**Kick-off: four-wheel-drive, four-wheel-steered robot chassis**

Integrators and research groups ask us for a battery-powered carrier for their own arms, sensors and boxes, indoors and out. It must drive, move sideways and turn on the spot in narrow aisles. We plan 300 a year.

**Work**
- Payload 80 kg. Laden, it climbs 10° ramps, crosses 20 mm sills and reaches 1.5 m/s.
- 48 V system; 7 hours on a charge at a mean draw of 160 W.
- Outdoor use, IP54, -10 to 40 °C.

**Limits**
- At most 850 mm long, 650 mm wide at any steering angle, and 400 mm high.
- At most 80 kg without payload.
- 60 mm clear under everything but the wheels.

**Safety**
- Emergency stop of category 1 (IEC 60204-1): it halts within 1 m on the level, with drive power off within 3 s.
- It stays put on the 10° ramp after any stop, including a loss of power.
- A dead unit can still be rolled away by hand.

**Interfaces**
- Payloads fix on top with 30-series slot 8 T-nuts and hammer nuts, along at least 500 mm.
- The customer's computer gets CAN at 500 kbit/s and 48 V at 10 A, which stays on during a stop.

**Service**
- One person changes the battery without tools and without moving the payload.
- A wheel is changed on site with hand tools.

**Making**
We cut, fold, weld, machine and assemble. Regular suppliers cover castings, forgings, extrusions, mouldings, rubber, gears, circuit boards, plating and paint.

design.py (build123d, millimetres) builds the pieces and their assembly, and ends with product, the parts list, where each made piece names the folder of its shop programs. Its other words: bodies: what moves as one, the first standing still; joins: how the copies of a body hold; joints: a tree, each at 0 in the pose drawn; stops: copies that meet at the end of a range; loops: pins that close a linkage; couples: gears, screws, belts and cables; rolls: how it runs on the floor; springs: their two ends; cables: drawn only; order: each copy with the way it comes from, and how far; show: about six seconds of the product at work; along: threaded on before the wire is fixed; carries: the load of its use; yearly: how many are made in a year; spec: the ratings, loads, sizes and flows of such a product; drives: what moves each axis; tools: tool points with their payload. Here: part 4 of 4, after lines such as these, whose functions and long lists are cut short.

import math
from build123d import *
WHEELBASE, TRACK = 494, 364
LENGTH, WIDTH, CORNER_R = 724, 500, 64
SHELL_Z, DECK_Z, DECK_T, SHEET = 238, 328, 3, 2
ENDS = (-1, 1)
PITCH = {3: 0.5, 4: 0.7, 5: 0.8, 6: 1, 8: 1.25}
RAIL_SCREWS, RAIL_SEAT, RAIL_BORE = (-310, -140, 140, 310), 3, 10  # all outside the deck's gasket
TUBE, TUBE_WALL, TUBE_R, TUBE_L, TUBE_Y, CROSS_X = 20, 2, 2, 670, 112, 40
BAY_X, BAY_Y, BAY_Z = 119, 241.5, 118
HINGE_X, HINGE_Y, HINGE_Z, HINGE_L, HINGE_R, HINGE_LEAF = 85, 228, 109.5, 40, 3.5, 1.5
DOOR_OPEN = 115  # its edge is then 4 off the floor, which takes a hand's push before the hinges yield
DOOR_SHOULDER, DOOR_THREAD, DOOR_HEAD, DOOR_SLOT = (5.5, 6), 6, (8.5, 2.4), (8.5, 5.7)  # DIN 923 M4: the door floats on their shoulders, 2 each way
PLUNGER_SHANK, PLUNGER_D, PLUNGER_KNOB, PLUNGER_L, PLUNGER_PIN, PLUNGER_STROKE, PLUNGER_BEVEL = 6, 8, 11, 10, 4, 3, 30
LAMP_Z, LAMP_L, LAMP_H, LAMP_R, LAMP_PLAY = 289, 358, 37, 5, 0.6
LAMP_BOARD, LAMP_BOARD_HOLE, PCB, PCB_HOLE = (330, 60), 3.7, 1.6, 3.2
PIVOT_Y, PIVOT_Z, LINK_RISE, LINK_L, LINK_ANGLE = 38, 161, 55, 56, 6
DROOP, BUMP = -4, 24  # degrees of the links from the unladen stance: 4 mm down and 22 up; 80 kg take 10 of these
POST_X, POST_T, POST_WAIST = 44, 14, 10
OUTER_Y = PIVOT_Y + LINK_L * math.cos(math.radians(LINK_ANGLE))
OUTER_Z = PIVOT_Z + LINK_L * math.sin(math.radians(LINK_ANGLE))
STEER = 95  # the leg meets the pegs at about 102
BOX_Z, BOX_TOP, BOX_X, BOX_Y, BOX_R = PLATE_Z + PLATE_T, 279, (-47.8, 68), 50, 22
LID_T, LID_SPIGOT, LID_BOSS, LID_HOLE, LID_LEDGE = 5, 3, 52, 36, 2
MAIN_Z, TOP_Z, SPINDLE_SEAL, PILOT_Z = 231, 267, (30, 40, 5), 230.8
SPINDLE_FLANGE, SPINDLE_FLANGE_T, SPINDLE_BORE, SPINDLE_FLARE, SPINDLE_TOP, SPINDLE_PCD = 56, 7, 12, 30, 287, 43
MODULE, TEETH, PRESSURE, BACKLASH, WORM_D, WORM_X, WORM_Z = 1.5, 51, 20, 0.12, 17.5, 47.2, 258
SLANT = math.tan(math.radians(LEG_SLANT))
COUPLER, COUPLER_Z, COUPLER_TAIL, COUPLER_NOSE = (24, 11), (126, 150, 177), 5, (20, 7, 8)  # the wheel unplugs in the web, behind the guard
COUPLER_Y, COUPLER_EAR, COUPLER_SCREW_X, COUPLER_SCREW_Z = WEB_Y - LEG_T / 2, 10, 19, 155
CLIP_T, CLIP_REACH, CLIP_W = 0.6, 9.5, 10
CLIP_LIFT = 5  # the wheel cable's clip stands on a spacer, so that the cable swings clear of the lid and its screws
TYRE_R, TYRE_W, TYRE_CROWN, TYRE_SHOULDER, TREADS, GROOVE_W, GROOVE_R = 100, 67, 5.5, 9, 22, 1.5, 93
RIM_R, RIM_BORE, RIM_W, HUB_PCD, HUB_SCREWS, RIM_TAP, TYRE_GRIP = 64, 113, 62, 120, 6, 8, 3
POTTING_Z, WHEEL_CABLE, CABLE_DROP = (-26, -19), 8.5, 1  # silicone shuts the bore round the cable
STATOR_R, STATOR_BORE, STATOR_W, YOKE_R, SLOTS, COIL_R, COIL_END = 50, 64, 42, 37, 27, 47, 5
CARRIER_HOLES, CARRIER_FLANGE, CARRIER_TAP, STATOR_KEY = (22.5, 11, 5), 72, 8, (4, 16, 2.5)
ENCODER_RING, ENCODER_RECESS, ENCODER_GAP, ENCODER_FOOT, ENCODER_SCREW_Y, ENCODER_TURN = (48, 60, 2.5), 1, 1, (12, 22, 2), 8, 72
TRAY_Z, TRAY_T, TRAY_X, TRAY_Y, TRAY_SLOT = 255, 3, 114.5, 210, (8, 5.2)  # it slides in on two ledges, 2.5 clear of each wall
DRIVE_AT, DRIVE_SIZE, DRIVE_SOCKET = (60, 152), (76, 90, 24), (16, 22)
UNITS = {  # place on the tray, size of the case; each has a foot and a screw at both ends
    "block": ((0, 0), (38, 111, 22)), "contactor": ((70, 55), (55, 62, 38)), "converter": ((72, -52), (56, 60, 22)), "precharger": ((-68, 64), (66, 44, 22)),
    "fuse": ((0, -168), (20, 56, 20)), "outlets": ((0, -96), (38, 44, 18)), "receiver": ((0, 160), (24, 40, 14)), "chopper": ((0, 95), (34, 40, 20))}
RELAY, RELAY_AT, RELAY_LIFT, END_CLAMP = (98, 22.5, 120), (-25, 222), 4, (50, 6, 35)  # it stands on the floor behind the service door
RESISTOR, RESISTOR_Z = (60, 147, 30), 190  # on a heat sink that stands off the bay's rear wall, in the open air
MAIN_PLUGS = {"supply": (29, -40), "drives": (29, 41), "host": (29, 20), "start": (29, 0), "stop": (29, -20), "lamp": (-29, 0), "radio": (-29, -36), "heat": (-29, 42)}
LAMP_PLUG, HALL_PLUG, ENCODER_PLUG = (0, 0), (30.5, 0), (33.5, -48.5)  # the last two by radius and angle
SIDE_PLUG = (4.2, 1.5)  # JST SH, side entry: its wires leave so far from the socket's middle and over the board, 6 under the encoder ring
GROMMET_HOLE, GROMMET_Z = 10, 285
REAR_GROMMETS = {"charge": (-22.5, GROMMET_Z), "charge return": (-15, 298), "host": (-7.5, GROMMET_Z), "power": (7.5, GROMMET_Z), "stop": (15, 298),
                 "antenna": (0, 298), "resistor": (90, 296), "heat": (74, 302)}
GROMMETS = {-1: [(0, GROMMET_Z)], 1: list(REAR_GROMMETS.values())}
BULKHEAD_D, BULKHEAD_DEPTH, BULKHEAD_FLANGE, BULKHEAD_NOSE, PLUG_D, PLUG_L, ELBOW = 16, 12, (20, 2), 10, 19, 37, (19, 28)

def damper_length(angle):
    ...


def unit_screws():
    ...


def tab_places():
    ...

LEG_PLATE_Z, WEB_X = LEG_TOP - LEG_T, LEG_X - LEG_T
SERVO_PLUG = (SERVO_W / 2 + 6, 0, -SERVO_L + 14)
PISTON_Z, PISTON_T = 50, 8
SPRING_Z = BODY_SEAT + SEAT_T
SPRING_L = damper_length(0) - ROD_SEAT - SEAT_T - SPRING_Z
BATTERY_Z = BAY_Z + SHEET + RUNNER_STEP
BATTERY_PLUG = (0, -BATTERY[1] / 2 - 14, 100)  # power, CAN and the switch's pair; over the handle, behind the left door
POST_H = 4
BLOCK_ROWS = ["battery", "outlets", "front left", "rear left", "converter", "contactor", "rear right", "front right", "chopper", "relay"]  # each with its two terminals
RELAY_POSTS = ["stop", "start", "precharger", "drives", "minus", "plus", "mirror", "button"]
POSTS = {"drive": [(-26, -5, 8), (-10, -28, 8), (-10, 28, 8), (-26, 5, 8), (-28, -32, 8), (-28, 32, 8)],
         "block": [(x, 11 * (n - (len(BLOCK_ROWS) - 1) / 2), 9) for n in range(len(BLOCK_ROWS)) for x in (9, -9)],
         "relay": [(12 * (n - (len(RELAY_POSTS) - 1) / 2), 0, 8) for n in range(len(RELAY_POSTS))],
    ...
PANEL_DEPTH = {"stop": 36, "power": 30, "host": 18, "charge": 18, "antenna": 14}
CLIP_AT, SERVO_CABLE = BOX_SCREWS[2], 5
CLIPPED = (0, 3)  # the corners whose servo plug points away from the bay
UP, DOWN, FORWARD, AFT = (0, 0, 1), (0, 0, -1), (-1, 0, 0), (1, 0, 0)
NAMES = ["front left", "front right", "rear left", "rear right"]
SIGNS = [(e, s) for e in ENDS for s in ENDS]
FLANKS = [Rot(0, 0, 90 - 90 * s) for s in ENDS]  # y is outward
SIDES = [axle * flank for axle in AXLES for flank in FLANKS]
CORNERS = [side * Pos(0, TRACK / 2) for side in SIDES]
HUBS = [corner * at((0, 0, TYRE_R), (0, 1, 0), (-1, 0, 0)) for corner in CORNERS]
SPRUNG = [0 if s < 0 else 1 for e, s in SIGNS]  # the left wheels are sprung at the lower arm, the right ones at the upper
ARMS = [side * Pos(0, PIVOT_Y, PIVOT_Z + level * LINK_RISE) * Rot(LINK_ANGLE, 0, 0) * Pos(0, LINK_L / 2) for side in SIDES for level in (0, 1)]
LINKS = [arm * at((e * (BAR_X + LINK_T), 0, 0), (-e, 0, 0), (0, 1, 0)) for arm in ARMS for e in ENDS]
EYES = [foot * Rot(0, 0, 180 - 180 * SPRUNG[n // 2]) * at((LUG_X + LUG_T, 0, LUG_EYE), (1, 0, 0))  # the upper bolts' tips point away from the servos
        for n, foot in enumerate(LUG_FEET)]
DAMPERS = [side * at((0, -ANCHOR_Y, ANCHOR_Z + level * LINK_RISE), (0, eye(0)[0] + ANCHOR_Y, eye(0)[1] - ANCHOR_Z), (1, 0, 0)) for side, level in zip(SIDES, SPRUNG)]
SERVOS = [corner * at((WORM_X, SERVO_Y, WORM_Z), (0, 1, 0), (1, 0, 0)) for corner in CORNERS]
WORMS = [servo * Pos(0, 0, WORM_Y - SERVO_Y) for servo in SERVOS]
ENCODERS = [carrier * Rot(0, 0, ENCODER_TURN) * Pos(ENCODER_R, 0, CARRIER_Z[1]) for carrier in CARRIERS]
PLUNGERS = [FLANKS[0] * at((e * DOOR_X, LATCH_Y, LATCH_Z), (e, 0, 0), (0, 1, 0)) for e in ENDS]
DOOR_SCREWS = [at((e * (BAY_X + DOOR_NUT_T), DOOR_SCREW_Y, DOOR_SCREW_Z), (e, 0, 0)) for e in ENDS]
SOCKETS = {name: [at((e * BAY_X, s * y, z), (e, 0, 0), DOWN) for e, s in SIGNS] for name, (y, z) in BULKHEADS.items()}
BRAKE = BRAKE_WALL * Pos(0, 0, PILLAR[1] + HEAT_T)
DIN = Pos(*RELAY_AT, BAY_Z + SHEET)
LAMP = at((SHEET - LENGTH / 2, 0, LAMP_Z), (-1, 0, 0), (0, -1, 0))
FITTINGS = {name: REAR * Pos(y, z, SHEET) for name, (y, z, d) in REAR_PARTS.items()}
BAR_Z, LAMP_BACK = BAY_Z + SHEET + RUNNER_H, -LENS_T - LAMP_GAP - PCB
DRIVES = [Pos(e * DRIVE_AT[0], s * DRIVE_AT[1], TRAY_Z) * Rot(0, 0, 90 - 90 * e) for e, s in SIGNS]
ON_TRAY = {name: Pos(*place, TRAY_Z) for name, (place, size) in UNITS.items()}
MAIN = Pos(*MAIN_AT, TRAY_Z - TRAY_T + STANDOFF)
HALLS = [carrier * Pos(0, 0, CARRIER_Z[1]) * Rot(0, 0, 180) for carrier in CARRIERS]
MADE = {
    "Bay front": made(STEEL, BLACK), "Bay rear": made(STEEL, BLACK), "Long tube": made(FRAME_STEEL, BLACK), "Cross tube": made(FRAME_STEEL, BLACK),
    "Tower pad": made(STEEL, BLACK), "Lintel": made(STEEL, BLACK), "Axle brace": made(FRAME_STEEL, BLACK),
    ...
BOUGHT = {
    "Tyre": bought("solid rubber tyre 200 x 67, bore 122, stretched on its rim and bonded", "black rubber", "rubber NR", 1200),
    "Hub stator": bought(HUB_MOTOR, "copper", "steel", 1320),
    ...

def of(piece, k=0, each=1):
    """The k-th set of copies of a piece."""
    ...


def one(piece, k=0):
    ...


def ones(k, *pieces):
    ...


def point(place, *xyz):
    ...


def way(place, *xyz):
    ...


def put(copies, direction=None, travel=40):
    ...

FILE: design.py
def group(name, steps, direction=None, travel=40):
    """What is built aside, and the step that brings it in."""
    return [{"group": name, "steps": steps}, put("@" + name, direction, travel)]


def clips(k):
    return [one("Wheel cable clip", k), *[one("Cable clip", n) for n, corner in enumerate(CLIPPED) if corner == k]]


def rings(name, k):
    return [one(f"{name} bearing inner", k), one(f"{name} bearing outer", k)]


bodies, joins, joints, loops, stops, couples, springs, drives = {"frame": ["Bay front-1"]}, [], [], [], [], [], [], []


def join(how, host, *copies):
    joins.extend([copy, host, how] for copy in copies)


def hinge(name, on, moves, place, axis, **more):
    joints.append({"name": name, "type": "hinge", "on": on, "moves": moves, "at": place, "axis": axis, **more})


def arm_steps(a):
    """One arm: a bar between two bushed links, with the damper's lugs if it is the sprung one."""
    k, steps = a // 2, [put(one("Arm bar", a))]
    for n in (2 * a, 2 * a + 1):
        out = way(LINKS[n], *DOWN)
        bushes = [put(of("Link bush", 2 * n, 2), out, 10), put(of("Link bush", 2 * n + 1, 2), way(LINKS[n], *UP), 10)]
        steps += group(f"link {n + 1}", [put(one("Link", n)), *bushes], out, 20) + [put(of("Spring pin", n, 2), out, 20)]
        join("press", one("Link", n), *of("Link bush", n, 4), *of("Spring pin", n, 2))
        join("press", one("Arm bar", a), *of("Spring pin", n, 2))
    copies = [one("Arm bar", a), *of("Link", a, 2), *of("Link bush", a, 8), *of("Spring pin", a, 4)]
    if a % 2 == SPRUNG[k]:
        steps += [put(of("Damper lug", 2 * k, 2), way(ARMS[a], *UP), 20), put(of("Lug screw", 2 * k, 4), way(ARMS[a], *UP), 20)]
        copies += [*of("Damper lug", 2 * k, 2), *of("Lug screw", 2 * k, 4), *ones(2 * k, "Eye bolt", "Eye nut")]
    return copies, steps


def wheel_steps(k):
    """Built up from the inner cover; the lead is threaded in from its plug's side when the axle stands in its bearing and seal."""
    out, inward, name = way(HUBS[k], *UP), way(HUBS[k], *DOWN), NAMES[k]
    join("press", one("Axle", k), *ones(k, "Axle key", "Stator carrier", "Hub bearing inner"))
    join("glue", one("Axle", k), one("Axle potting", k))
    join("press", one("Stator carrier", k), one("Stator key", k))
    join("glue", one("Hub stator", k), one("Stator carrier", k))
    join("glue", one("Rim", k), *ones(k, "Magnet rotor", "Tyre"))  # the tyre is stretched on over a rubber-to-metal adhesive
    join("press", one("Inner cover", k), *ones(k, "Hub bearing outer", "Axle seal"))  # both outer rings also have retaining compound, for a hot cover
    join("press", one("Outer cover", k), one("End bearing outer", k))
    join("glue", one("Outer cover", k), one("Encoder ring", k))
    shaft = [put(one("Axle", k)), put(one("Axle key", k), UP, 10)]
    core = [put(one("Stator carrier", k)), put(one("Stator key", k), UP, 10), put(one("Hub stator", k), inward, 40),
            put(ones(k, "Hall board", "Encoder head"), out, 10), put(of("Hall screw", k, 2) + of("Encoder screw", k, 2), out, 12)]
    outer = [put(one("Outer cover", k)), put(rings("End", k), inward, 30), put(one("Encoder ring", k), inward, 30), put(one("Cover O-ring", 2 * k), inward, 15)]
    return [put(one("Inner cover", k)), put(rings("Hub", k), out, 15), put(one("Cover O-ring", 2 * k + 1), out, 15), put(one("Rim", k), out, 15),
            put(of("Cover screw", 2 * k + 1, HUB_SCREWS), inward, 15), put(one("Magnet rotor", k), out, 60), put(one("Tyre", k), out, 70),
            *group(f"{name} axle", shaft, out, 125), put(one("Axle seal", k), inward, 55), {**put(one("Axle potting", k)), "in_place": "poured"},
            *group(f"{name} motor core", core, out, 80), put(one("Wave washer", k), out, 12),
            *group(f"{name} outer cover", outer, out, 30), put(of("Cover screw", 2 * k, HUB_SCREWS), out, 15)]


def corner_steps(k):
    out, inward, along, name = way(CORNERS[k], 0, 1, 0), way(CORNERS[k], 0, -1, 0), Vector(way(CORNERS[k], 1, 0, 0)), NAMES[k]
    join("press", one("Worm", k), one("Worm bearing inner", k))
    join("snap", one("Worm", k), one("Worm circlip", k))
    join("press", one("Gear housing", k), *ones(k, "Lower bearing outer", "Worm bearing outer", "Tail bearing outer", "Tail seal"))
    join("press", one("Leg socket", k), one("Motor plug", k))
    join("press", one("Gear lid", k), one("Upper bearing outer", k))
    join("press", one("Carrier plate", k), one("Spindle seal", k))
    join("press", one("Spindle", k), *ones(k, "Spindle key", "Lower bearing inner", "Upper bearing inner", "Spindle cap"), *of("Leg dowel", k, 2))
    for side in of("Leg side", k, 2):
        join("weld", side, *ones(k, "Leg top", "Leg web"))  # MIG fillets
    worm_shaft = [put(one("Worm", k)), put(rings("Worm", k), inward, 12), put(one("Worm circlip", k), inward, 5)]
    plate = [put(one("Carrier plate", k)), put(one("Spindle seal", k), DOWN, 10), put(of("Stop peg", k, 2), DOWN, 12),
             put(one("Upright", k), DOWN, 20), put(of("Carrier screw", k, 4), UP, 20)]
    shaft = [put(one("Spindle", k)), put(one("Spindle key", k), along, 10), put(of("Leg dowel", k, 2), DOWN, 12)]
    leg = [put(one("Leg top", k)), put(one("Leg web", k), DOWN, 20), put(one("Leg side", 2 * k), -along, 20), put(one("Leg side", 2 * k + 1), along, 20)]
    return [put(one("Gear housing", k)), put(rings("Lower", k), DOWN, 15), put(rings("Tail", k), inward, 85), *group(f"{name} worm", worm_shaft, inward, 110),
            put(one("Tail seal", k), out, 25), put(one("Worm spacer", k), inward, 20),
            {"put": [one("Worm wheel", k)], "path": [list(along * -3.5), [0, 0, 45]]},  # packed with grease
            put(ones(k, "Steering servo", "Servo rotor"), inward, 40), put(of("Servo screw", k, 2), inward, 95),
            *group(f"{name} lid", [put(one("Gear lid", k)), put(rings("Upper", k), UP, 25)], UP, 20),
            *group(f"{name} carrier", plate, DOWN, 20), put(one("Clip spacer", k), UP, 10), put(clips(k), UP, 10),
            put(of("Housing screw", k, 3) + of("Long housing screw", k), UP, 70),
            *group(f"{name} spindle", shaft, DOWN, 85), put(one("Spindle nut", k), UP, 12), put(one("Spindle cap", k), UP, 12),
            *group(f"{name} leg", leg, DOWN, 15), put(of("Leg screw", k, 4), DOWN, 15), put(one("Leg socket", k), inward, 15), put(of("Socket screw", k, 2), inward, 10),
            *group(f"{name} wheel", wheel_steps(k), out, 110), put(one("Axle washer", k), inward, 36), put(one("Axle nut", k), inward, 33),
            {"put": [one("Motor plug", k)], "path": [[0, 0, -COUPLER_NOSE[2] - 0.5], list(Vector(inward) * 15)]}, put(one("Cable guard", k), inward, 13),
            put(of("Guard screw", 2 * k, 2), -along, 8), put(of("Guard screw", 2 * k + 1, 2), along, 8)]


def pivot_steps(k, outer):
    """The four shoulder screws of one post, two from each end."""
    first = 16 * outer + 4 * k
    return [put([one("Pivot screw", first + n), one("Pivot screw", first + n + 2)], way(SIDES[k], 2 * n - 1, 0, 0), 35) for n in (0, 1)]


def eye_steps(n):
    return [put(one("Eye bolt", n), way(EYES[n], *UP), 50), put(one("Eye nut", n), way(EYES[n], *DOWN), 22)]


# Frame: MIG-welded, tight all round the bay, then coated
BAY = {-1: "Bay front-1", 1: "Bay rear-1"}
ledges = [step for n, e in enumerate(ENDS) for step in group(f"ledge {n + 1}", [put(one("Tray ledge", n)), put(of("Tray nut", n, 2), DOWN, 10)], (-e, 0, 0), 20)]
order = [put(BAY[-1]), put(BAY[1], (1, 0, 0)), *ledges, put(of("Long tube", 0, 2), UP), put(of("Cross tube", 0, 4), UP), put(of("Tower pad", 0, 2), DOWN), put(of("Lintel", 0, 2), UP),
         put(of("Axle brace", 0, 2), DOWN), *[put(of("Keeper stud", n, 2), way(place, *UP), 12) for n, place in enumerate(PLUNGERS)],
         put(of("Rivet nut", 0, 2 * len(RAIL_SCREWS)), UP, 15), put(of("Bar nut", 0, 2) + of("Clamp nut") + of("Relay rail nut", 0, 2), DOWN, 10), put(of("Hinge nut", 0, 8), UP, 10),
         put(of("Resistor nut", 0, 4), FORWARD, 10), put("Door nut-1", FORWARD, 20), put("Door nut-2", AFT, 20)]
join("weld", *BAY.values())
join("press", BAY[-1], "Clamp nut-1", *of("Relay rail nut", 0, 2))
join("press", BAY[1], *of("Resistor nut", 0, 4))
for n, e in enumerate(ENDS):
    join("weld", BAY[e], *of("Long tube", 0, 2), *of("Lintel", 0, 2), *ones(n, "Axle brace", "Tray ledge"))
    join("press", one("Tray ledge", n), *of("Tray nut", n, 2))
    join("weld", BAY[-e], *of("Keeper stud", n, 2))  # capacitor discharge
    join("press", BAY[e], one("Bar nut", n))
    join("crimp", BAY[e], one("Door nut", n))
for n, (s, e) in enumerate(SIGNS):
    join("press", BAY[e * s], *of("Hinge nut", n, 2))
for n in (0, 1):
    join("weld", one("Long tube", n), *of("Cross tube", 0, 4))
    join("weld", one("Tower pad", n), *of("Cross tube", n, 2))
    join("crimp", one("Long tube", n), *of("Rivet nut", n, len(RAIL_SCREWS)))  # upset behind the wall by pulling
for n, place in enumerate(PLUNGERS):
    order += [put(copies, way(place, *UP), 12) for copies in (one("Keeper", n), of("Keeper nut", n, 2))]
for end, first in ((-1, 0), (1, len(GROMMETS[-1]))):
    grommets = [one("Grommet", first + n) for n in range(len(GROMMETS[end]))]
    order.append(put(grommets, (end, 0, 0), 10))
    join("snap", BAY[end], *grommets)
for k, (e, s) in enumerate(SIGNS):
    order += [put(ones(k, "Wheel socket", "Servo socket"), (e, 0, 0), 20),
              {"put": [one("Bulkhead nut", k), one("Bulkhead nut", 4 + k)], "path": [[-20 * e, 0, 0], [0, 10 * s, 0], [0, 0, 50]]}]
order += [put(of("Sink pillar", 0, 4), AFT, 12), put("Heat sink-1", AFT, 25), put(of("Sink screw", 0, 4), AFT, 15), put("Brake resistor-1", AFT, 20), put(of("Resistor screw", 0, 2), AFT, 15),
          put(of("Battery runner", 0, 2), UP, 20), put(of("Runner screw", 0, 4), DOWN, 15), put("Battery bar-1", UP, 20), put(of("Bar screw", 0, 2), UP, 25),
          put("Relay rail-1", UP, 20), put(of("Relay rail screw", 0, 2), UP, 12), *[put(copy, (0, 1, 0), 40) for copy in ("End clamp-1", "Stop relay-1", "End clamp-2")]]
join("clamp", "Relay rail-1", *of("End clamp", 0, 2))  # the relay is hooked on between them

# Electronics tray
join("press", "Tray-1", *of("Standoff", 0, 4), *of("Unit nut", 0, len(unit_screws())))
order += group("electronics", [
    put("Tray-1"), put(of("Standoff", 0, 4) + of("Unit nut", 0, len(unit_screws())), DOWN, 15),
    put(of("Motor drive", 0, 4) + ones(0, "Distribution block", "Contactor", "Precharger", "Converter", "Fuse holder", "Outlet fuse box", "Radio receiver", "Brake chopper"), UP, 20),
    put(of("Unit screw", 0, len(unit_screws())), UP, 40), put("Main board-1", UP, 20), put(of("Board screw", 0, 4), UP, 12)], (0, -1, 0), 470)
order.append(put(of("Tray screw", 0, 4), UP, 12))

# Each axle is built on the bench, where a straight driver reaches its pivots from both ends: first its towers and dampers
benches = [[put(one("Tower tie", n))] for n in (0, 1)]
for k, side in enumerate(SIDES):
    benches[k // 2] += [put(one("Tower", k), way(side, 0, 1, 0), 20), put(of("Tie screw", k, 2), way(side, 0, 1, 0), 30)]
for k, side in enumerate(SIDES):
    benches[k // 2] += [put(of("Damper lug", 2 * k + 1, 2), way(side, 0, -1, 0), 20), put(of("Lug screw", 2 * k + 1, 4), way(side, 0, -1, 0), 20)]
for k in range(4):
    benches[k // 2] += [put(ones(k, "Damper body", "Damper rod", "Coil spring"), way(DAMPERS[k], *UP), 130), *eye_steps(2 * k + 1)]

# The four corners
for k, name in enumerate(NAMES):
    side, corner, out, along = SIDES[k], CORNERS[k], way(SIDES[k], 0, 1, 0), way(SIDES[k], 1, 0, 0)
    arms = [f"{name} lower arm", f"{name} upper arm"]
    for level, arm in enumerate(arms):
        bodies[arm], steps = arm_steps(2 * k + level)
        benches[k // 2] += group(arm, steps, out, 80)
    benches[k // 2] += [*pivot_steps(k, 0), *eye_steps(2 * k), *group(f"{name} corner", corner_steps(k), out, 200), *pivot_steps(k, 1)]
    carrier, leg, wheel, rotor, barrel, rod = (f"{name} {part}" for part in ("carrier", "leg", "wheel", "servo rotor", "damper", "damper rod"))
    bodies[carrier] = [*ones(k, "Upright", "Carrier plate", "Spindle seal", "Gear housing", "Gear lid", "Steering servo", "Lower bearing outer", "Upper bearing outer",
                             "Worm bearing outer", "Tail bearing outer", "Tail seal", "Worm spacer", "Clip spacer", "Long housing screw"), *of("Carrier screw", k, 4), *of("Stop peg", k, 2),
                       *of("Housing screw", k, 3), *of("Servo screw", k, 2), *of("Pivot screw", 4 + k, 4), *clips(k)]
    bodies[rotor] = ones(k, "Worm", "Servo rotor", "Worm circlip", "Worm bearing inner", "Tail bearing inner")
    bodies[leg] = [*ones(k, "Spindle", "Spindle key", "Worm wheel", "Spindle nut", "Lower bearing inner", "Upper bearing inner", "Leg top", "Leg web", "Cable guard",
                         "Axle", "Axle washer", "Axle nut", "Axle key", "Stator carrier", "Hub stator", "Hall board", "Hub bearing inner", "End bearing inner",
                         "Wave washer", "Axle potting", "Stator key", "Encoder head", "Spindle cap", "Motor plug", "Leg socket"), *of("Socket screw", k, 2),
                   *of("Leg side", k, 2), *of("Leg dowel", k, 2), *of("Leg screw", k, 4), *of("Guard screw", k, 4), *of("Hall screw", k, 2), *of("Encoder screw", k, 2)]
    bodies[wheel] = [*ones(k, "Tyre", "Rim", "Magnet rotor", "Outer cover", "Inner cover", "Hub bearing outer", "End bearing outer", "Axle seal", "Encoder ring"),
                     *of("Cover O-ring", k, 2), *of("Cover screw", k, 2 * HUB_SCREWS)]
    bodies[barrel], bodies[rod] = ones(k, "Damper body", "Coil spring"), ones(k, "Damper rod")
    sprung, plain, rise, other = arms[SPRUNG[k]], arms[1 - SPRUNG[k]], SPRUNG[k] * LINK_RISE, (1 - SPRUNG[k]) * LINK_RISE
    # Its spring and the load set it; it droops over a hollow
    hinge(f"{name} suspension", "frame", sprung, point(side, 0, PIVOT_Y, PIVOT_Z + rise), along, range=[DROOP, BUMP], holds_by="load")
    hinge(f"{name} guide arm", "frame", plain, point(side, 0, PIVOT_Y, PIVOT_Z + other), along)
    hinge(f"{name} outer pivot", sprung, carrier, point(side, 0, OUTER_Y, OUTER_Z + rise), along)
    hinge(f"{name} damper eye", "frame", barrel, point(DAMPERS[k], 0, 0, 0), along)
    joints.append({"name": f"{name} damper stroke", "type": "slide", "on": barrel, "moves": rod, "at": point(DAMPERS[k], 0, 0, PISTON_Z), "axis": way(DAMPERS[k], *UP)})
    hinge(f"{name} steer", carrier, leg, point(corner, 0, 0, MAIN_Z), list(UP), range=[-STEER, STEER])
    hinge(f"{name} servo", carrier, rotor, point(WORMS[k], 0, 0, 0), out)
    hinge(f"{name} drive", leg, wheel, point(HUBS[k], 0, 0, 0), [0, -1, 0])
    loops += [{"between": [plain, carrier], "at": point(side, 0, OUTER_Y, OUTER_Z + other), "axis": along},
              {"between": [rod, sprung], "at": point(DAMPERS[k], 0, 0, damper_length(0)), "axis": along}]
    stops += [{"joint": f"{name} suspension", "at": angle, "between": ones(k, "Damper rod", "Damper body")} for angle in (DROOP, BUMP)]
    couples.append({"follows": f"{name} servo", "drive": f"{name} steer", "ratio": -TEETH, "between": ones(k, "Worm", "Worm wheel")})
    springs.append({"copy": one("Coil spring", k), "from": [barrel, point(DAMPERS[k], 0, 0, SPRING_Z)], "to": [rod, point(DAMPERS[k], 0, 0, SPRING_Z + SPRING_L)]})
    # The greased worm passes 47% of the servo's 0.48 N m at speed, and 44% of the 0.96 N m that the drive allows it from rest
    drives += [{"joint": f"{name} steer", "by": ones(k, "Steering servo", "Servo rotor"), "rated": 10, "peak": 21, "speed": 350},
               {"joint": f"{name} drive", "by": ones(k, "Hub stator", "Magnet rotor"), "rated": 12, "peak": 30, "speed": 1150}]
for n, e in enumerate(ENDS):  # each axle slides in between its pad and its brace, is drawn up, shimmed and plugged in
    order += [*group(f"{NAMES[2 * n].split()[0]} axle", benches[n], (e, 0, 0), 230), put(of("Tower screw", n, 4), UP, 30), put(of("Brace shim", n, 2), (e, 0, 0), 70),
              put(of("Brace screw", n, 4), DOWN, 20), put(of("Wheel plug", n, 2) + of("Servo plug", n, 2), (e, 0, 0), 10)]


def tab_steps(host, numbers):
    """Spot-welded tabs, then their clinch nuts."""
    places = tab_places()
    for n in numbers:
        join("weld", host, one("Shell tab", n))
        join("press", one("Shell tab", n), one("Tab nut", n))
    return [*[put(one("Shell tab", n), way(places[n], 0, 1, 0), 20) for n in numbers], put([one("Tab nut", n) for n in numbers], DOWN, 10)]


# Shells, with the lamp and the rear panel
join("press", "Front shell-1", *of("Shell nut", 0, 2))
join("weld", "Front shell-1", "Shell rib-1")  # TIG stitches, dressed before coating
join("weld", "Rear shell-1", "Shell rib-2")
join("weld", "Front shell-1", *of("Lamp stud", 0, 6))  # capacitor discharge, which leaves the show face clean
join("press", "Rear shell-1", *of("Rear panel nut", 0, 4), *of("Shell nut", 1, 2))
join("glue", "Lamp lens-1", "Lamp mask-1", "Lamp gasket-1")
order += group("nose", [put("Front shell-1"), *tab_steps("Front shell-1", (0, 1, 4, 5, 6, 7)), put("Shell rib-1", AFT, 20), put(of("Shell nut", 0, 2), FORWARD, 10), put(of("Lamp stud", 0, 6), AFT, 20),
                        put("Lamp lens-1", AFT, 25), put("Lamp mask-1", FORWARD, 10), put(of("Lamp spacer", 0, 6), AFT, 20), put("Lamp gasket-1", AFT, 20),
                        put("Lamp board-1", AFT, 20), put("Lamp cover-1", AFT, 20), put(of("Lamp nut", 0, 6), AFT, 12)], UP, 100)
panel = [put("Rear panel-1"), put(ones(0, "Emergency stop button", "Power switch", "Host socket", "Charge socket"), AFT, 40),
         put(of("Switch nut", 0, 2) + of("Socket nut", 0, 2) + of("Coax jack"), FORWARD, 40), put("Jack nut-1", AFT, 12), put("Antenna-1", AFT, 12)]
order += group("tail", [put("Rear shell-1"), *tab_steps("Rear shell-1", (2, 3, 8, 9, 10, 11)), put("Shell rib-2", FORWARD, 20), put(of("Shell nut", 1, 2), AFT, 10), put(of("Rear panel nut", 0, 4), FORWARD, 10),
                        *group("rear panel", panel, AFT, 45), put(of("Rear panel screw", 0, 4), AFT, 12)], UP, 100)
order += [put(of("Shell spacer", 0, 4), UP, 90), put(of("Shell screw", 0, 2), AFT, 40), put(of("Shell screw", 1, 2), FORWARD, 40)]

# Deck and rails
join("glue", "Deck-1", "Deck gasket-1")
order += [*group("deck", [put("Deck-1"), put("Deck gasket-1", DOWN, 10)], UP, 20), put(of("Deck screw", 0, 12), UP, 12)]
for n, flank in enumerate(FLANKS):
    order += group(f"side strip {n + 1}", [put(one("Side strip", n)), *tab_steps(one("Side strip", n), (12 + 2 * n, 13 + 2 * n))], way(flank, 0, 1, 0), 30)
    join("press", one("Rail", n), *of("Rail cap", n, 2))
order += [put(of("Deck screw", 3, 4), UP, 12), put(of("Rail", 0, 2), UP, 20), put(of("Rail screw", 0, 2 * len(RAIL_SCREWS)), UP, 35),
          put(["Rail cap-1", "Rail cap-3"], FORWARD, 12), put(["Rail cap-2", "Rail cap-4"], AFT, 12)]


def latches(travel):
    return {f"left door latch {n}": travel for n in (1, 2)}


# Battery and doors
order += [put("Battery-1", (0, -1, 0), 460), put("Battery clamp-1", (0, -1, 0), 60), put("Thumb screw-1", UP, 30)]
for n, (name, door) in enumerate((("left door", "Door-1"), ("right door", "Service door-1"))):
    out, inward = way(FLANKS[n], 0, 1, 0), way(FLANKS[n], 0, -1, 0)
    join("press", door, *of("Hinge nut", 2 + n, 4))
    join("weld", one("Door panel", n), *of("Panel stud", n, 4))  # capacitor discharge
    join("glue", door, *ones(n, "Door panel", "Door gasket"))  # the panel is bedded on sealant, which shuts the studs' holes
    steps = [put(door), put(of("Hinge nut", 2 + n, 4), UP, 10),
             *group(f"{name} panel", [put(one("Door panel", n)), put(of("Panel stud", n, 4), inward, 12)], out, 12), put(of("Panel nut", n, 4), inward, 10),
             put(one("Door gasket", n), inward, 20), put(ones(2 * n, "Hinge fixed leaf", "Hinge moving leaf"), DOWN, 15),
             put(ones(2 * n + 1, "Hinge fixed leaf", "Hinge moving leaf"), DOWN, 15), put(of("Hinge screw", 2 + n, 4), DOWN, 10)]
    order += [*group(name, steps, out, 60), put(of("Hinge screw", n, 4), DOWN, 10)]
    bodies[name] = [door, *ones(n, "Door panel", "Door gasket"), *of("Panel stud", n, 4), *of("Panel nut", n, 4),
                    *of("Hinge moving leaf", n, 2), *of("Hinge screw", 2 + n, 4), *of("Hinge nut", 2 + n, 4)]
    stops += [{"joint": name, "at": angle, "between": ones(2 * n, "Hinge moving leaf", "Hinge fixed leaf")} for angle in (0, DOOR_OPEN)]
UNSCREWED = {f"right door screw {n}": 360 * math.ceil((DOOR_SHOULDER[1] + DOOR_THREAD) / PITCH[4]) for n in (1, 2)}
for name, flank, after, holder in (("left door", FLANKS[0], latches(PLUNGER_STROKE), ones(0, "Latch pin", "Keeper")),
                                   ("right door", FLANKS[1], UNSCREWED, ones(0, "Door screw", "Service door"))):
    hinge(name, "frame", name, point(flank, 0, HINGE_Y, HINGE_Z), way(flank, -1, 0, 0), range=[0, DOOR_OPEN], after=after, holds_by=holder)
join("press", "Door-1", *of("Latch body", 0, 2))
bodies["left door"] += of("Latch body", 0, 2)
for m, latch in enumerate(latches(0)):
    # The latches are pressed in before the door is hung, and it shuts over their bevels
    order.append({"put": ones(m, "Latch body", "Latch pin"), "path": [way(PLUNGERS[m], 0, 0, 7), [0, 0, -30]]})
    bodies[latch] = [one("Latch pin", m)]
    joints.append({"name": latch, "type": "slide", "on": "left door", "moves": latch, "at": point(PLUNGERS[m], 0, 0, 0), "axis": way(PLUNGERS[m], *UP), "range": [0, PLUNGER_STROKE]})
    stops += [{"joint": latch, "at": travel, "between": ones(m, "Latch pin", "Latch body")} for travel in (0, PLUNGER_STROKE)]
for m, (name, turn) in enumerate(UNSCREWED.items()):
    order.append(put(one("Door screw", m), way(DOOR_SCREWS[m], *UP), 15))
    bodies[name] = [one("Door screw", m)]
    joints.append({"name": name, "type": "screw", "on": "frame", "moves": name, "at": point(DOOR_SCREWS[m], 0, 0, 0), "axis": way(DOOR_SCREWS[m], *UP),
                   "pitch": PITCH[4], "range": [0, turn], "comes_out": True})

# Supply and signals
#   48 V: battery (24 Ah, 60 A; the power switch works its BMS) > fuse 60 A > block's live rail > contactor 80 A > block's switched rail, all in 10 mm2.
#         Switched rail: four drives (fuse 20 A, 2.5 mm2 each) and the brake chopper (15 A, 1.5 mm2), whose resistor stands outside the bay.
#         Live rail: converter (3 A, 0.75 mm2), stop relay with precharger and contactor coil (fuse 2 A, 0.5 mm2) and outlet box (30 A, 4 mm2).
#         From the box go the host socket's sleeves (10 A, 1.5 mm2), which keep their supply in a stop, and the charge socket (20 A, 2.5 mm2), whose pins
#         an ideal diode keeps dead. Each load has its own plus and minus core from the block.
#         Each drive draws 12 A at most from the rail, so that 48 + 10 + 1 A stay within the pack's 60; at that it gives its peak torque up to 0.5 m/s.
#   12 V: converter (5 A) > main board > its start relay, and lamp (0.13 A, behind a fuse of its own). Nothing that stops or parks the robot hangs on it.
#   5 V and 3.3 V: made on the main board, for the controller, the CAN transceivers and the radio receiver (SBUS; coax to a jack in the rear panel, and the antenna outside on it).
#   Each drive works one corner: the hub motor (8 A, 20 A peak) with its Hall sensors, thermistor and encoder by the wheel cable, through spindle and axle,
#   and the steering servo (4 A, limited to 8) with its encoder by the servo cable. Both unplug at the bay's wall; these plugs are crimped on after threading.
#   The wheel cable is screened torsion cable (3 x 1.5 mm2 and 8 x 0.14, 360 degrees a metre): from the leg's socket to the lid's clip it has 0.3 m for the
#   95 degrees each way, and from the clip to its plug 130 mm, which bend on four diameters or more over the suspension's travel.
#   The motor has a short lead of the same cable, with its own plug: the wheel drops out of socket and slot when its nut is undone.
#   One CAN bus chains the four drives and the BMS; another joins the host's lead in the fuse box.
#   Stop (category 1): the button's two contacts go straight to the two channels of the stop relay, which also finds a short between them.
#     At once: one contact opens the drives' run line, and another tells the controller. By itself each drive then brakes (0.7 m from 2 m/s) and steers
#     its wheel across into park, in 1.1 s together. It does the same when the controller's CAN heartbeat fails, as it does with the converter or the board's fuse.
#     After 2 s: one contact opens the drives' torque-off line, and another drops precharger and contactor; the self-locking worms keep the wheels across.
#     The relay starts again only through the contactor's mirror contact and the main board's start relay, at the operator's order.
#   It parks likewise on a warning of the BMS, and in the 3 s by which the BMS follows the power switch. Without supply the drives short their windings.
#   To push a dead robot, each worm is given five turns by its hexagon, from under the shell, and the four wheel plugs are pulled.
#   While the pack takes no charge (full, or under 0 C) the speed is limited to 1 m/s, but only downhill: 160 kg down 10 degrees then give the resistor under 200 W.
#   After 5 minutes of that its thermal switch (90 C) tells the controller, which slows to 0.25 m/s, where the windings take it all; the resistor stays in circuit.
cables = []
FIXED_BEND, LOOP_BEND, SWING_BEND = 3.1, 4, 6  # radii in diameters: at rest, in a loose loop, and where the wheel cable swings with the suspension


def cable(d, finish, *corners, bends=None):
    """A cable along (body, point) corners; a bend has two bodies where it flexes, and None where it hangs free.
    bends gives each radius in diameters, where it is not that of a fixed cable."""
    points = [Vector(p) for body, p in corners]
    ways = [(b - a).normalized() for a, b in zip(points, points[1:])]
    through = [(corners[0][0], points[0], ways[0])]
    for (body, _), p, a, b, bend in zip(corners[1:], points[1:], ways, ways[1:], bends or [FIXED_BEND] * len(ways)):
        back = bend * d * math.tan(math.radians(a.get_angle(b)) / 2)
        into, out = body if isinstance(body, tuple) else (body, body)
        through += [(into, p - a * back, a), (out, p + b * back, b)][:1 + (back > 0.5)]
    through.append((corners[-1][0], points[-1], ways[-1]))
    cables.append({"d": d, "finish": finish, "through": [[body, [round(v, 2) for v in p], [round(v, 4) for v in w]] for body, p, w in through if body]})


def fixed(*points):
    return [("frame", p) for p in points]


def terminal(name, n, k=0):
    place, size = (DRIVES[k], DRIVE_SIZE) if name == "drive" else (ON_TRAY[name], UNITS[name][1])
    return point(place, *POSTS[name][n][:2], size[2] + POST_H)


def relay(name):
    return point(DIN, *POSTS["relay"][RELAY_POSTS.index(name)][:2], RELAY_LIFT + RELAY[2] + POST_H)


def plug(name):
    return point(MAIN, *MAIN_PLUGS[name], PCB)


def arch(d, finish, a, b, z):
    cable(d, finish, *fixed(a, (*a[:2], z), (*b[:2], z), b))


def pair(d, row, name, posts, z, k=0):
    """Plus and minus from one row of the block to a load."""
    for pole, (finish, post) in enumerate(zip((RED, SHEATH), posts)):
        arch(d, finish, block(row, pole), terminal(name, post, k), z)


def block(row, pole):
    return terminal("block", 2 * BLOCK_ROWS.index(row) + pole)


def from_battery(x, z):
    """From the pack's plug up past the tray's edge."""
    y, level = BATTERY_PLUG[1], BATTERY_Z + BATTERY_PLUG[2]
    return [(x, y, level), (x, -TRAY_Y - 12, level), (x, -TRAY_Y - 12, z)]


def rise(start, z):
    return [start, (*start[:2], z)]


def to_rear(d, finish, start, name, aside=0):
    (y, level), fitting = REAR_GROMMETS[name], name.split()[0]
    end = point(FITTINGS[fitting], aside, 0, -PANEL_DEPTH[fitting])
    sidestep = [(WHEELBASE / 2 + POST_X + 2, y, level), (end[0] - 9, *end[1:])]
    cable(d, finish, *fixed(*start, (BAY_X - 16, y, level), *sidestep, end))


SHEATH, RED, CAN, STOP_LINE = "black rubber", "#b02018 rubber", "#6a3d9a rubber", "#d8b020 rubber"
LOOP_Z, LOOP_REACH, LOOP_TURN, SWING = SPINDLE_TOP + 13.5, 76, 25, (9, 65)
DRIP_Z, DRIP_REACH, DRIP_TURN = 220, 70, LOOP_BEND * SERVO_CABLE + 0.5
CORE, CORE_PITCH, CORE_Z, SPINDLE_PLAY, CABLE_KNEE, UNDER_TOP = 3, 3.2, -9.5, (SPINDLE_BORE - WHEEL_CABLE) / 2 - 0.1, 188, LEG_PLATE_Z - 1
for k, (name, (e, s)) in enumerate(zip(NAMES, SIGNS)):
    leg, carrier, axle_x = f"{name} leg", f"{name} carrier", e * WHEELBASE / 2
    clip_v, clip_z = CLIP_REACH - CLIP_AT[1], BOX_TOP + LID_T + CLIP_LIFT + CLIP_T + WHEEL_CABLE / 2
    on_hub = lambda *points: [(leg, point(HUBS[k], *p)) for p in points]
    for x in (-CORE_PITCH, 0, CORE_PITCH):
        cable(CORE, SHEATH, *on_hub((x, STATOR_BORE / 2, CORE_Z), (x, -CABLE_DROP, CORE_Z), (x, -CABLE_DROP, POTTING_Z[1])))
    cable(WHEEL_CABLE, SHEATH, *on_hub((0, -CABLE_DROP, POTTING_Z[1]), (0, -CABLE_DROP, COUPLER_Y), (0, COUPLER_Z[0] - TYRE_R, COUPLER_Y)))
    on_leg = [(COUPLER_Y, COUPLER_Z[2]), (COUPLER_Y, CABLE_KNEE), (COUPLER_Y + (UNDER_TOP - CABLE_KNEE) * SLANT, UNDER_TOP), (SPINDLE_PLAY, UNDER_TOP)]
    # Toward the bay, outward, up: a loose loop from the spindle to the clip, then a long S to the plug
    on_lid = [tuple(Vector(u, 0, LOOP_Z).rotate(Axis.Z, LOOP_TURN)) for u in (SPINDLE_PLAY, -LOOP_REACH / math.cos(math.radians(LOOP_TURN)))]
    on_lid += [(-LOOP_REACH, clip_v, clip_z)]
    end = point(SOCKETS["wheel"][k], 0, 0, PLUG_L)
    swing = [((carrier, None), (axle_x - e * SWING[0], s * (TRACK / 2 + clip_v), clip_z)), ((None, "frame"), (axle_x - e * SWING[1], *end[1:]))]
    cable(WHEEL_CABLE, SHEATH, *[(leg, point(CORNERS[k], 0, y, z)) for y, z in on_leg], *[(carrier, (axle_x - e * u, s * (TRACK / 2 + v), z)) for u, v, z in on_lid],
          *swing, ("frame", end), bends=4 * [FIXED_BEND] + 2 * [LOOP_BEND] + 2 * [SWING_BEND])
    start, elbow = point(SERVOS[k], *SERVO_PLUG), point(SOCKETS["servo"][k], ELBOW[1], 0, ELBOW[0])
    if k in CLIPPED:
        _, *clip = point(CORNERS[k], 0, CLIP_AT[1] + CLIP_REACH, BOX_TOP + LID_T + CLIP_T + SERVO_CABLE / 2)
        run = [(start[0] + e * DRIP_TURN, *start[1:]), (start[0] + e * DRIP_TURN, *clip), (axle_x - e * DRIP_REACH, *clip)]
        hanging = [(axle_x - e * DRIP_REACH, clip[0], DRIP_Z)]
    else:
        run, far = [(start[0] - e * DRIP_TURN, *start[1:])], elbow[1] + 2 * s * DRIP_TURN
        hanging = [(start[0] - e * DRIP_TURN, far, start[2]), (elbow[0], far, DRIP_Z)]  # clear of the heat sink
    cable(SERVO_CABLE, SHEATH, *[(carrier, p) for p in (start, *run)], *fixed(*hanging, (*elbow[:2], DRIP_Z), elbow), bends=[LOOP_BEND] * len([*run, *hanging, elbow]))
    for d, socket, aside in [*[(CORE, "wheel", (n - 1.5) * CORE_PITCH) for n in range(4)], (4, "servo", 0)]:  # three phases and the signals; the servo's lead
        x, y, z = point(SOCKETS[socket][k], 0, aside, -BULKHEAD_DEPTH)
        cable(d, SHEATH, *fixed((x, y, z), (e * (DRIVE_AT[0] + DRIVE_SOCKET[0]), y, z), (e * (DRIVE_AT[0] + DRIVE_SOCKET[0]), y, TRAY_Z + DRIVE_SIZE[2] + POST_H)))
    # The Hall board's lead goes down the carrier's hole beside its plug, and round the axle, through the window and into the sheath
    (reach, over), down, under = SIDE_PLUG, CARRIER_HOLES[0] - 2.5, CORE_Z - CORE
    lift, entry = PCB + over, Rot(0, 0, ENCODER_PLUG[1]) * Pos(ENCODER_PLUG[0])
    cable(2, SHEATH, (leg, point(HALLS[k], HALL_PLUG[0] - reach, 0, lift)), (leg, point(HALLS[k], down, 0, lift)),
          *on_hub((0, -down, -11), (down, -down, -11), (down, down, under), (0, down, under), (0, CORE - CABLE_DROP, under), (0, CORE - CABLE_DROP, POTTING_Z[1])))
    cable(2, SHEATH, *[(leg, p) for p in (point(ENCODERS[k], ENCODER_FOOT[0] / 2, 0, lift), point(ENCODERS[k], ENCODER_FOOT[0] + 4, 0, lift),
                                          point(HALLS[k] * entry, 0, -5 * reach, lift), point(HALLS[k] * entry, 0, -reach, lift))])
    pair(3.6, name, "drive", (0, 3), 300 + 3 * e, k)
for x, z, finish, end in ((8, 298, RED, terminal("fuse", 1)), (-14, 299, SHEATH, block("battery", 1))):
    cable(5.5, finish, *fixed(*from_battery(x, z), (*end[:2], z), end))
arch(5.5, RED, terminal("fuse", 0), block("battery", 0), 299)
arch(5.5, RED, block("contactor", 0), terminal("contactor", 1), 315)
arch(5.5, RED, block("contactor", 1), terminal("contactor", 0), 321)
pair(3, "chopper", "chopper", (1, 0), 292)
pair(2.4, "converter", "converter", (2, 0), 309)
pair(4, "outlets", "outlets", (4, 5), 294)
(y, z), end = REAR_GROMMETS["resistor"], point(BRAKE, RESISTOR[0] / 4, -RESISTOR[1] / 2, RESISTOR[2] - 10)
cable(5, SHEATH, *fixed(*rise(terminal("chopper", 2), z), (BAY_X - 16, y, z), (end[0], y, z), (end[0], y, end[2]), end))
(y, z), end = REAR_GROMMETS["heat"], point(BRAKE, 0, -RESISTOR[1] / 2, RESISTOR[2] / 2)
cable(3, SHEATH, *fixed(*rise(plug("heat"), z), (0, y + 6, z), (BAY_X - 16, y, z), (BAY_X + 16, y, z), (end[0], y + 10, z), (end[0], y + 10, end[2]), end))
arch(4, SHEATH, terminal("converter", 1), plug("supply"), 314)
for pole, (finish, name) in enumerate(((RED, "plus"), (SHEATH, "minus"))):
    arch(2, finish, block("relay", pole), relay(name), 297)
for a, b, z in ((relay("stop"), plug("stop"), 303), (relay("start"), plug("start"), 299), (relay("precharger"), terminal("precharger", 0), 295),
                (terminal("precharger", 1), terminal("contactor", 2), 324)):
    arch(3, SHEATH, a, b, z)
for n, z in ((0, 307), (1, 310)):  # across the contactor's studs
    arch(2.4, RED, terminal("precharger", 2 + n), list(Vector(terminal("contactor", n)) - Vector(5, 0, 0)), z)
cable(3, SHEATH, *fixed(*rise(relay("mirror"), 300), (DRIVE_AT[0] / 2, TUBE_Y - TUBE, 300), *rise(terminal("contactor", 3), 310)[::-1]))
for a, b in ((relay("drives"), terminal("drive", 4, 1)), (terminal("drive", 5, 1), terminal("drive", 4, 0)), (terminal("drive", 5, 0), terminal("drive", 4, 2)),
             (terminal("drive", 5, 2), terminal("drive", 4, 3))):  # run and torque-off lines
    arch(4, STOP_LINE, a, b, 296)
arch(3, SHEATH, plug("radio"), terminal("receiver", 1), 288)
arch(3, CAN, plug("host"), terminal("outlets", 0), 290)
for a, b, z in ((plug("drives"), terminal("drive", 2, 1), 293), (terminal("drive", 1, 1), terminal("drive", 2, 3), 294),
                (terminal("drive", 1, 3), terminal("drive", 2, 2), 300), (terminal("drive", 1, 2), terminal("drive", 2, 0), 306)):
    arch(3, CAN, a, b, z)
cable(3, CAN, *fixed(*from_battery(-23, 301), *rise(terminal("drive", 1, 0), 301)[::-1]))
to_rear(3.6, RED, rise(terminal("outlets", 1), 296), "charge", -2.5)
to_rear(3.6, SHEATH, rise(terminal("outlets", 3), 300), "charge return", 2.5)
to_rear(6, SHEATH, rise(terminal("outlets", 2), 298), "host")
to_rear(3, SHEATH, from_battery(21, 302), "power")
for d, finish, start, name in ((5, STOP_LINE, relay("button"), "stop"), (2, SHEATH, terminal("receiver", 0), "antenna")):  # round the contactor
    y, z = REAR_GROMMETS[name]
    to_rear(d, finish, [*rise(start, z), (start[0], y, z)], name)
cable(3, SHEATH, *fixed(*rise(plug("lamp"), GROMMET_Z), (16 - BAY_X, 0, GROMMET_Z), (-WHEELBASE / 2 - POST_X, 0, GROMMET_Z), (40 - LENGTH / 2, 0, LAMP_Z), point(LAMP, *LAMP_PLUG, LAMP_BACK)))

SPIN = round(math.degrees(math.atan2(WHEELBASE, TRACK)), 1)  # each wheel tangent to a circle round the middle
PARK = round(90 - SPIN, 1)  # each wheel pointing at the middle, so that none can roll


def steering(*angles):
    return {f"{name} steer": angle for name, angle in zip(NAMES, angles)}


product = {
    "name": "Four-wheel-drive, four-wheel-steered mobile robot chassis",
    "yearly": 300,
    "pieces": {**{name: {"folder": name.lower().replace(" ", "_"), **piece} for name, piece in MADE.items()}, **BOUGHT},
    "bodies": bodies, "joins": joins, "joints": joints, "loops": loops, "stops": stops, "couples": couples, "springs": springs,
    "drives": drives, "cables": cables, "order": order,
    "rolls": {"along": [-1, 0, 0], "wheels": [[f"{name} drive", one("Tyre", k)] for k, name in enumerate(NAMES)]},
    "tools": [{"on": "Deck-1", "at": [0, 0, DECK_Z + DECK_T], "payload_kg": 80}],
    "carries": [{"on": of("Rail", 0, 2), "newtons": 800}],
    "show": [{"move": {"roll": 400}, "seconds": 1.2},
             {"move": {"roll": 0}, "seconds": 0.9},
             {"move": steering(30, 19, -30, -19), "seconds": 0.6},
             {"move": steering(90, 90, 90, 90), "seconds": 0.7},
             {"move": steering(-SPIN, SPIN, SPIN, -SPIN), "seconds": 0.8},
             {"move": steering(PARK, -PARK, -PARK, PARK), "seconds": 0.6},
             {"move": {**steering(0, 0, 0, 0), **latches(PLUNGER_STROKE)}, "seconds": 0.5},
             {"move": {"front left suspension": BUMP, "rear right suspension": BUMP, "left door": DOOR_OPEN}, "seconds": 0.7},
             {"move": {"front left suspension": 0, "rear right suspension": 0, "left door": 0}, "seconds": 0.7},
             {"move": latches(0), "seconds": 0.2}],
    "spec": {"size": [748, 500, 346], "grams": 72000, "volts": 48, "watts": 160, "ip": 54, "run_hours": 7, "use": "vehicle, outdoor", "celsius": [-10, 40]}}
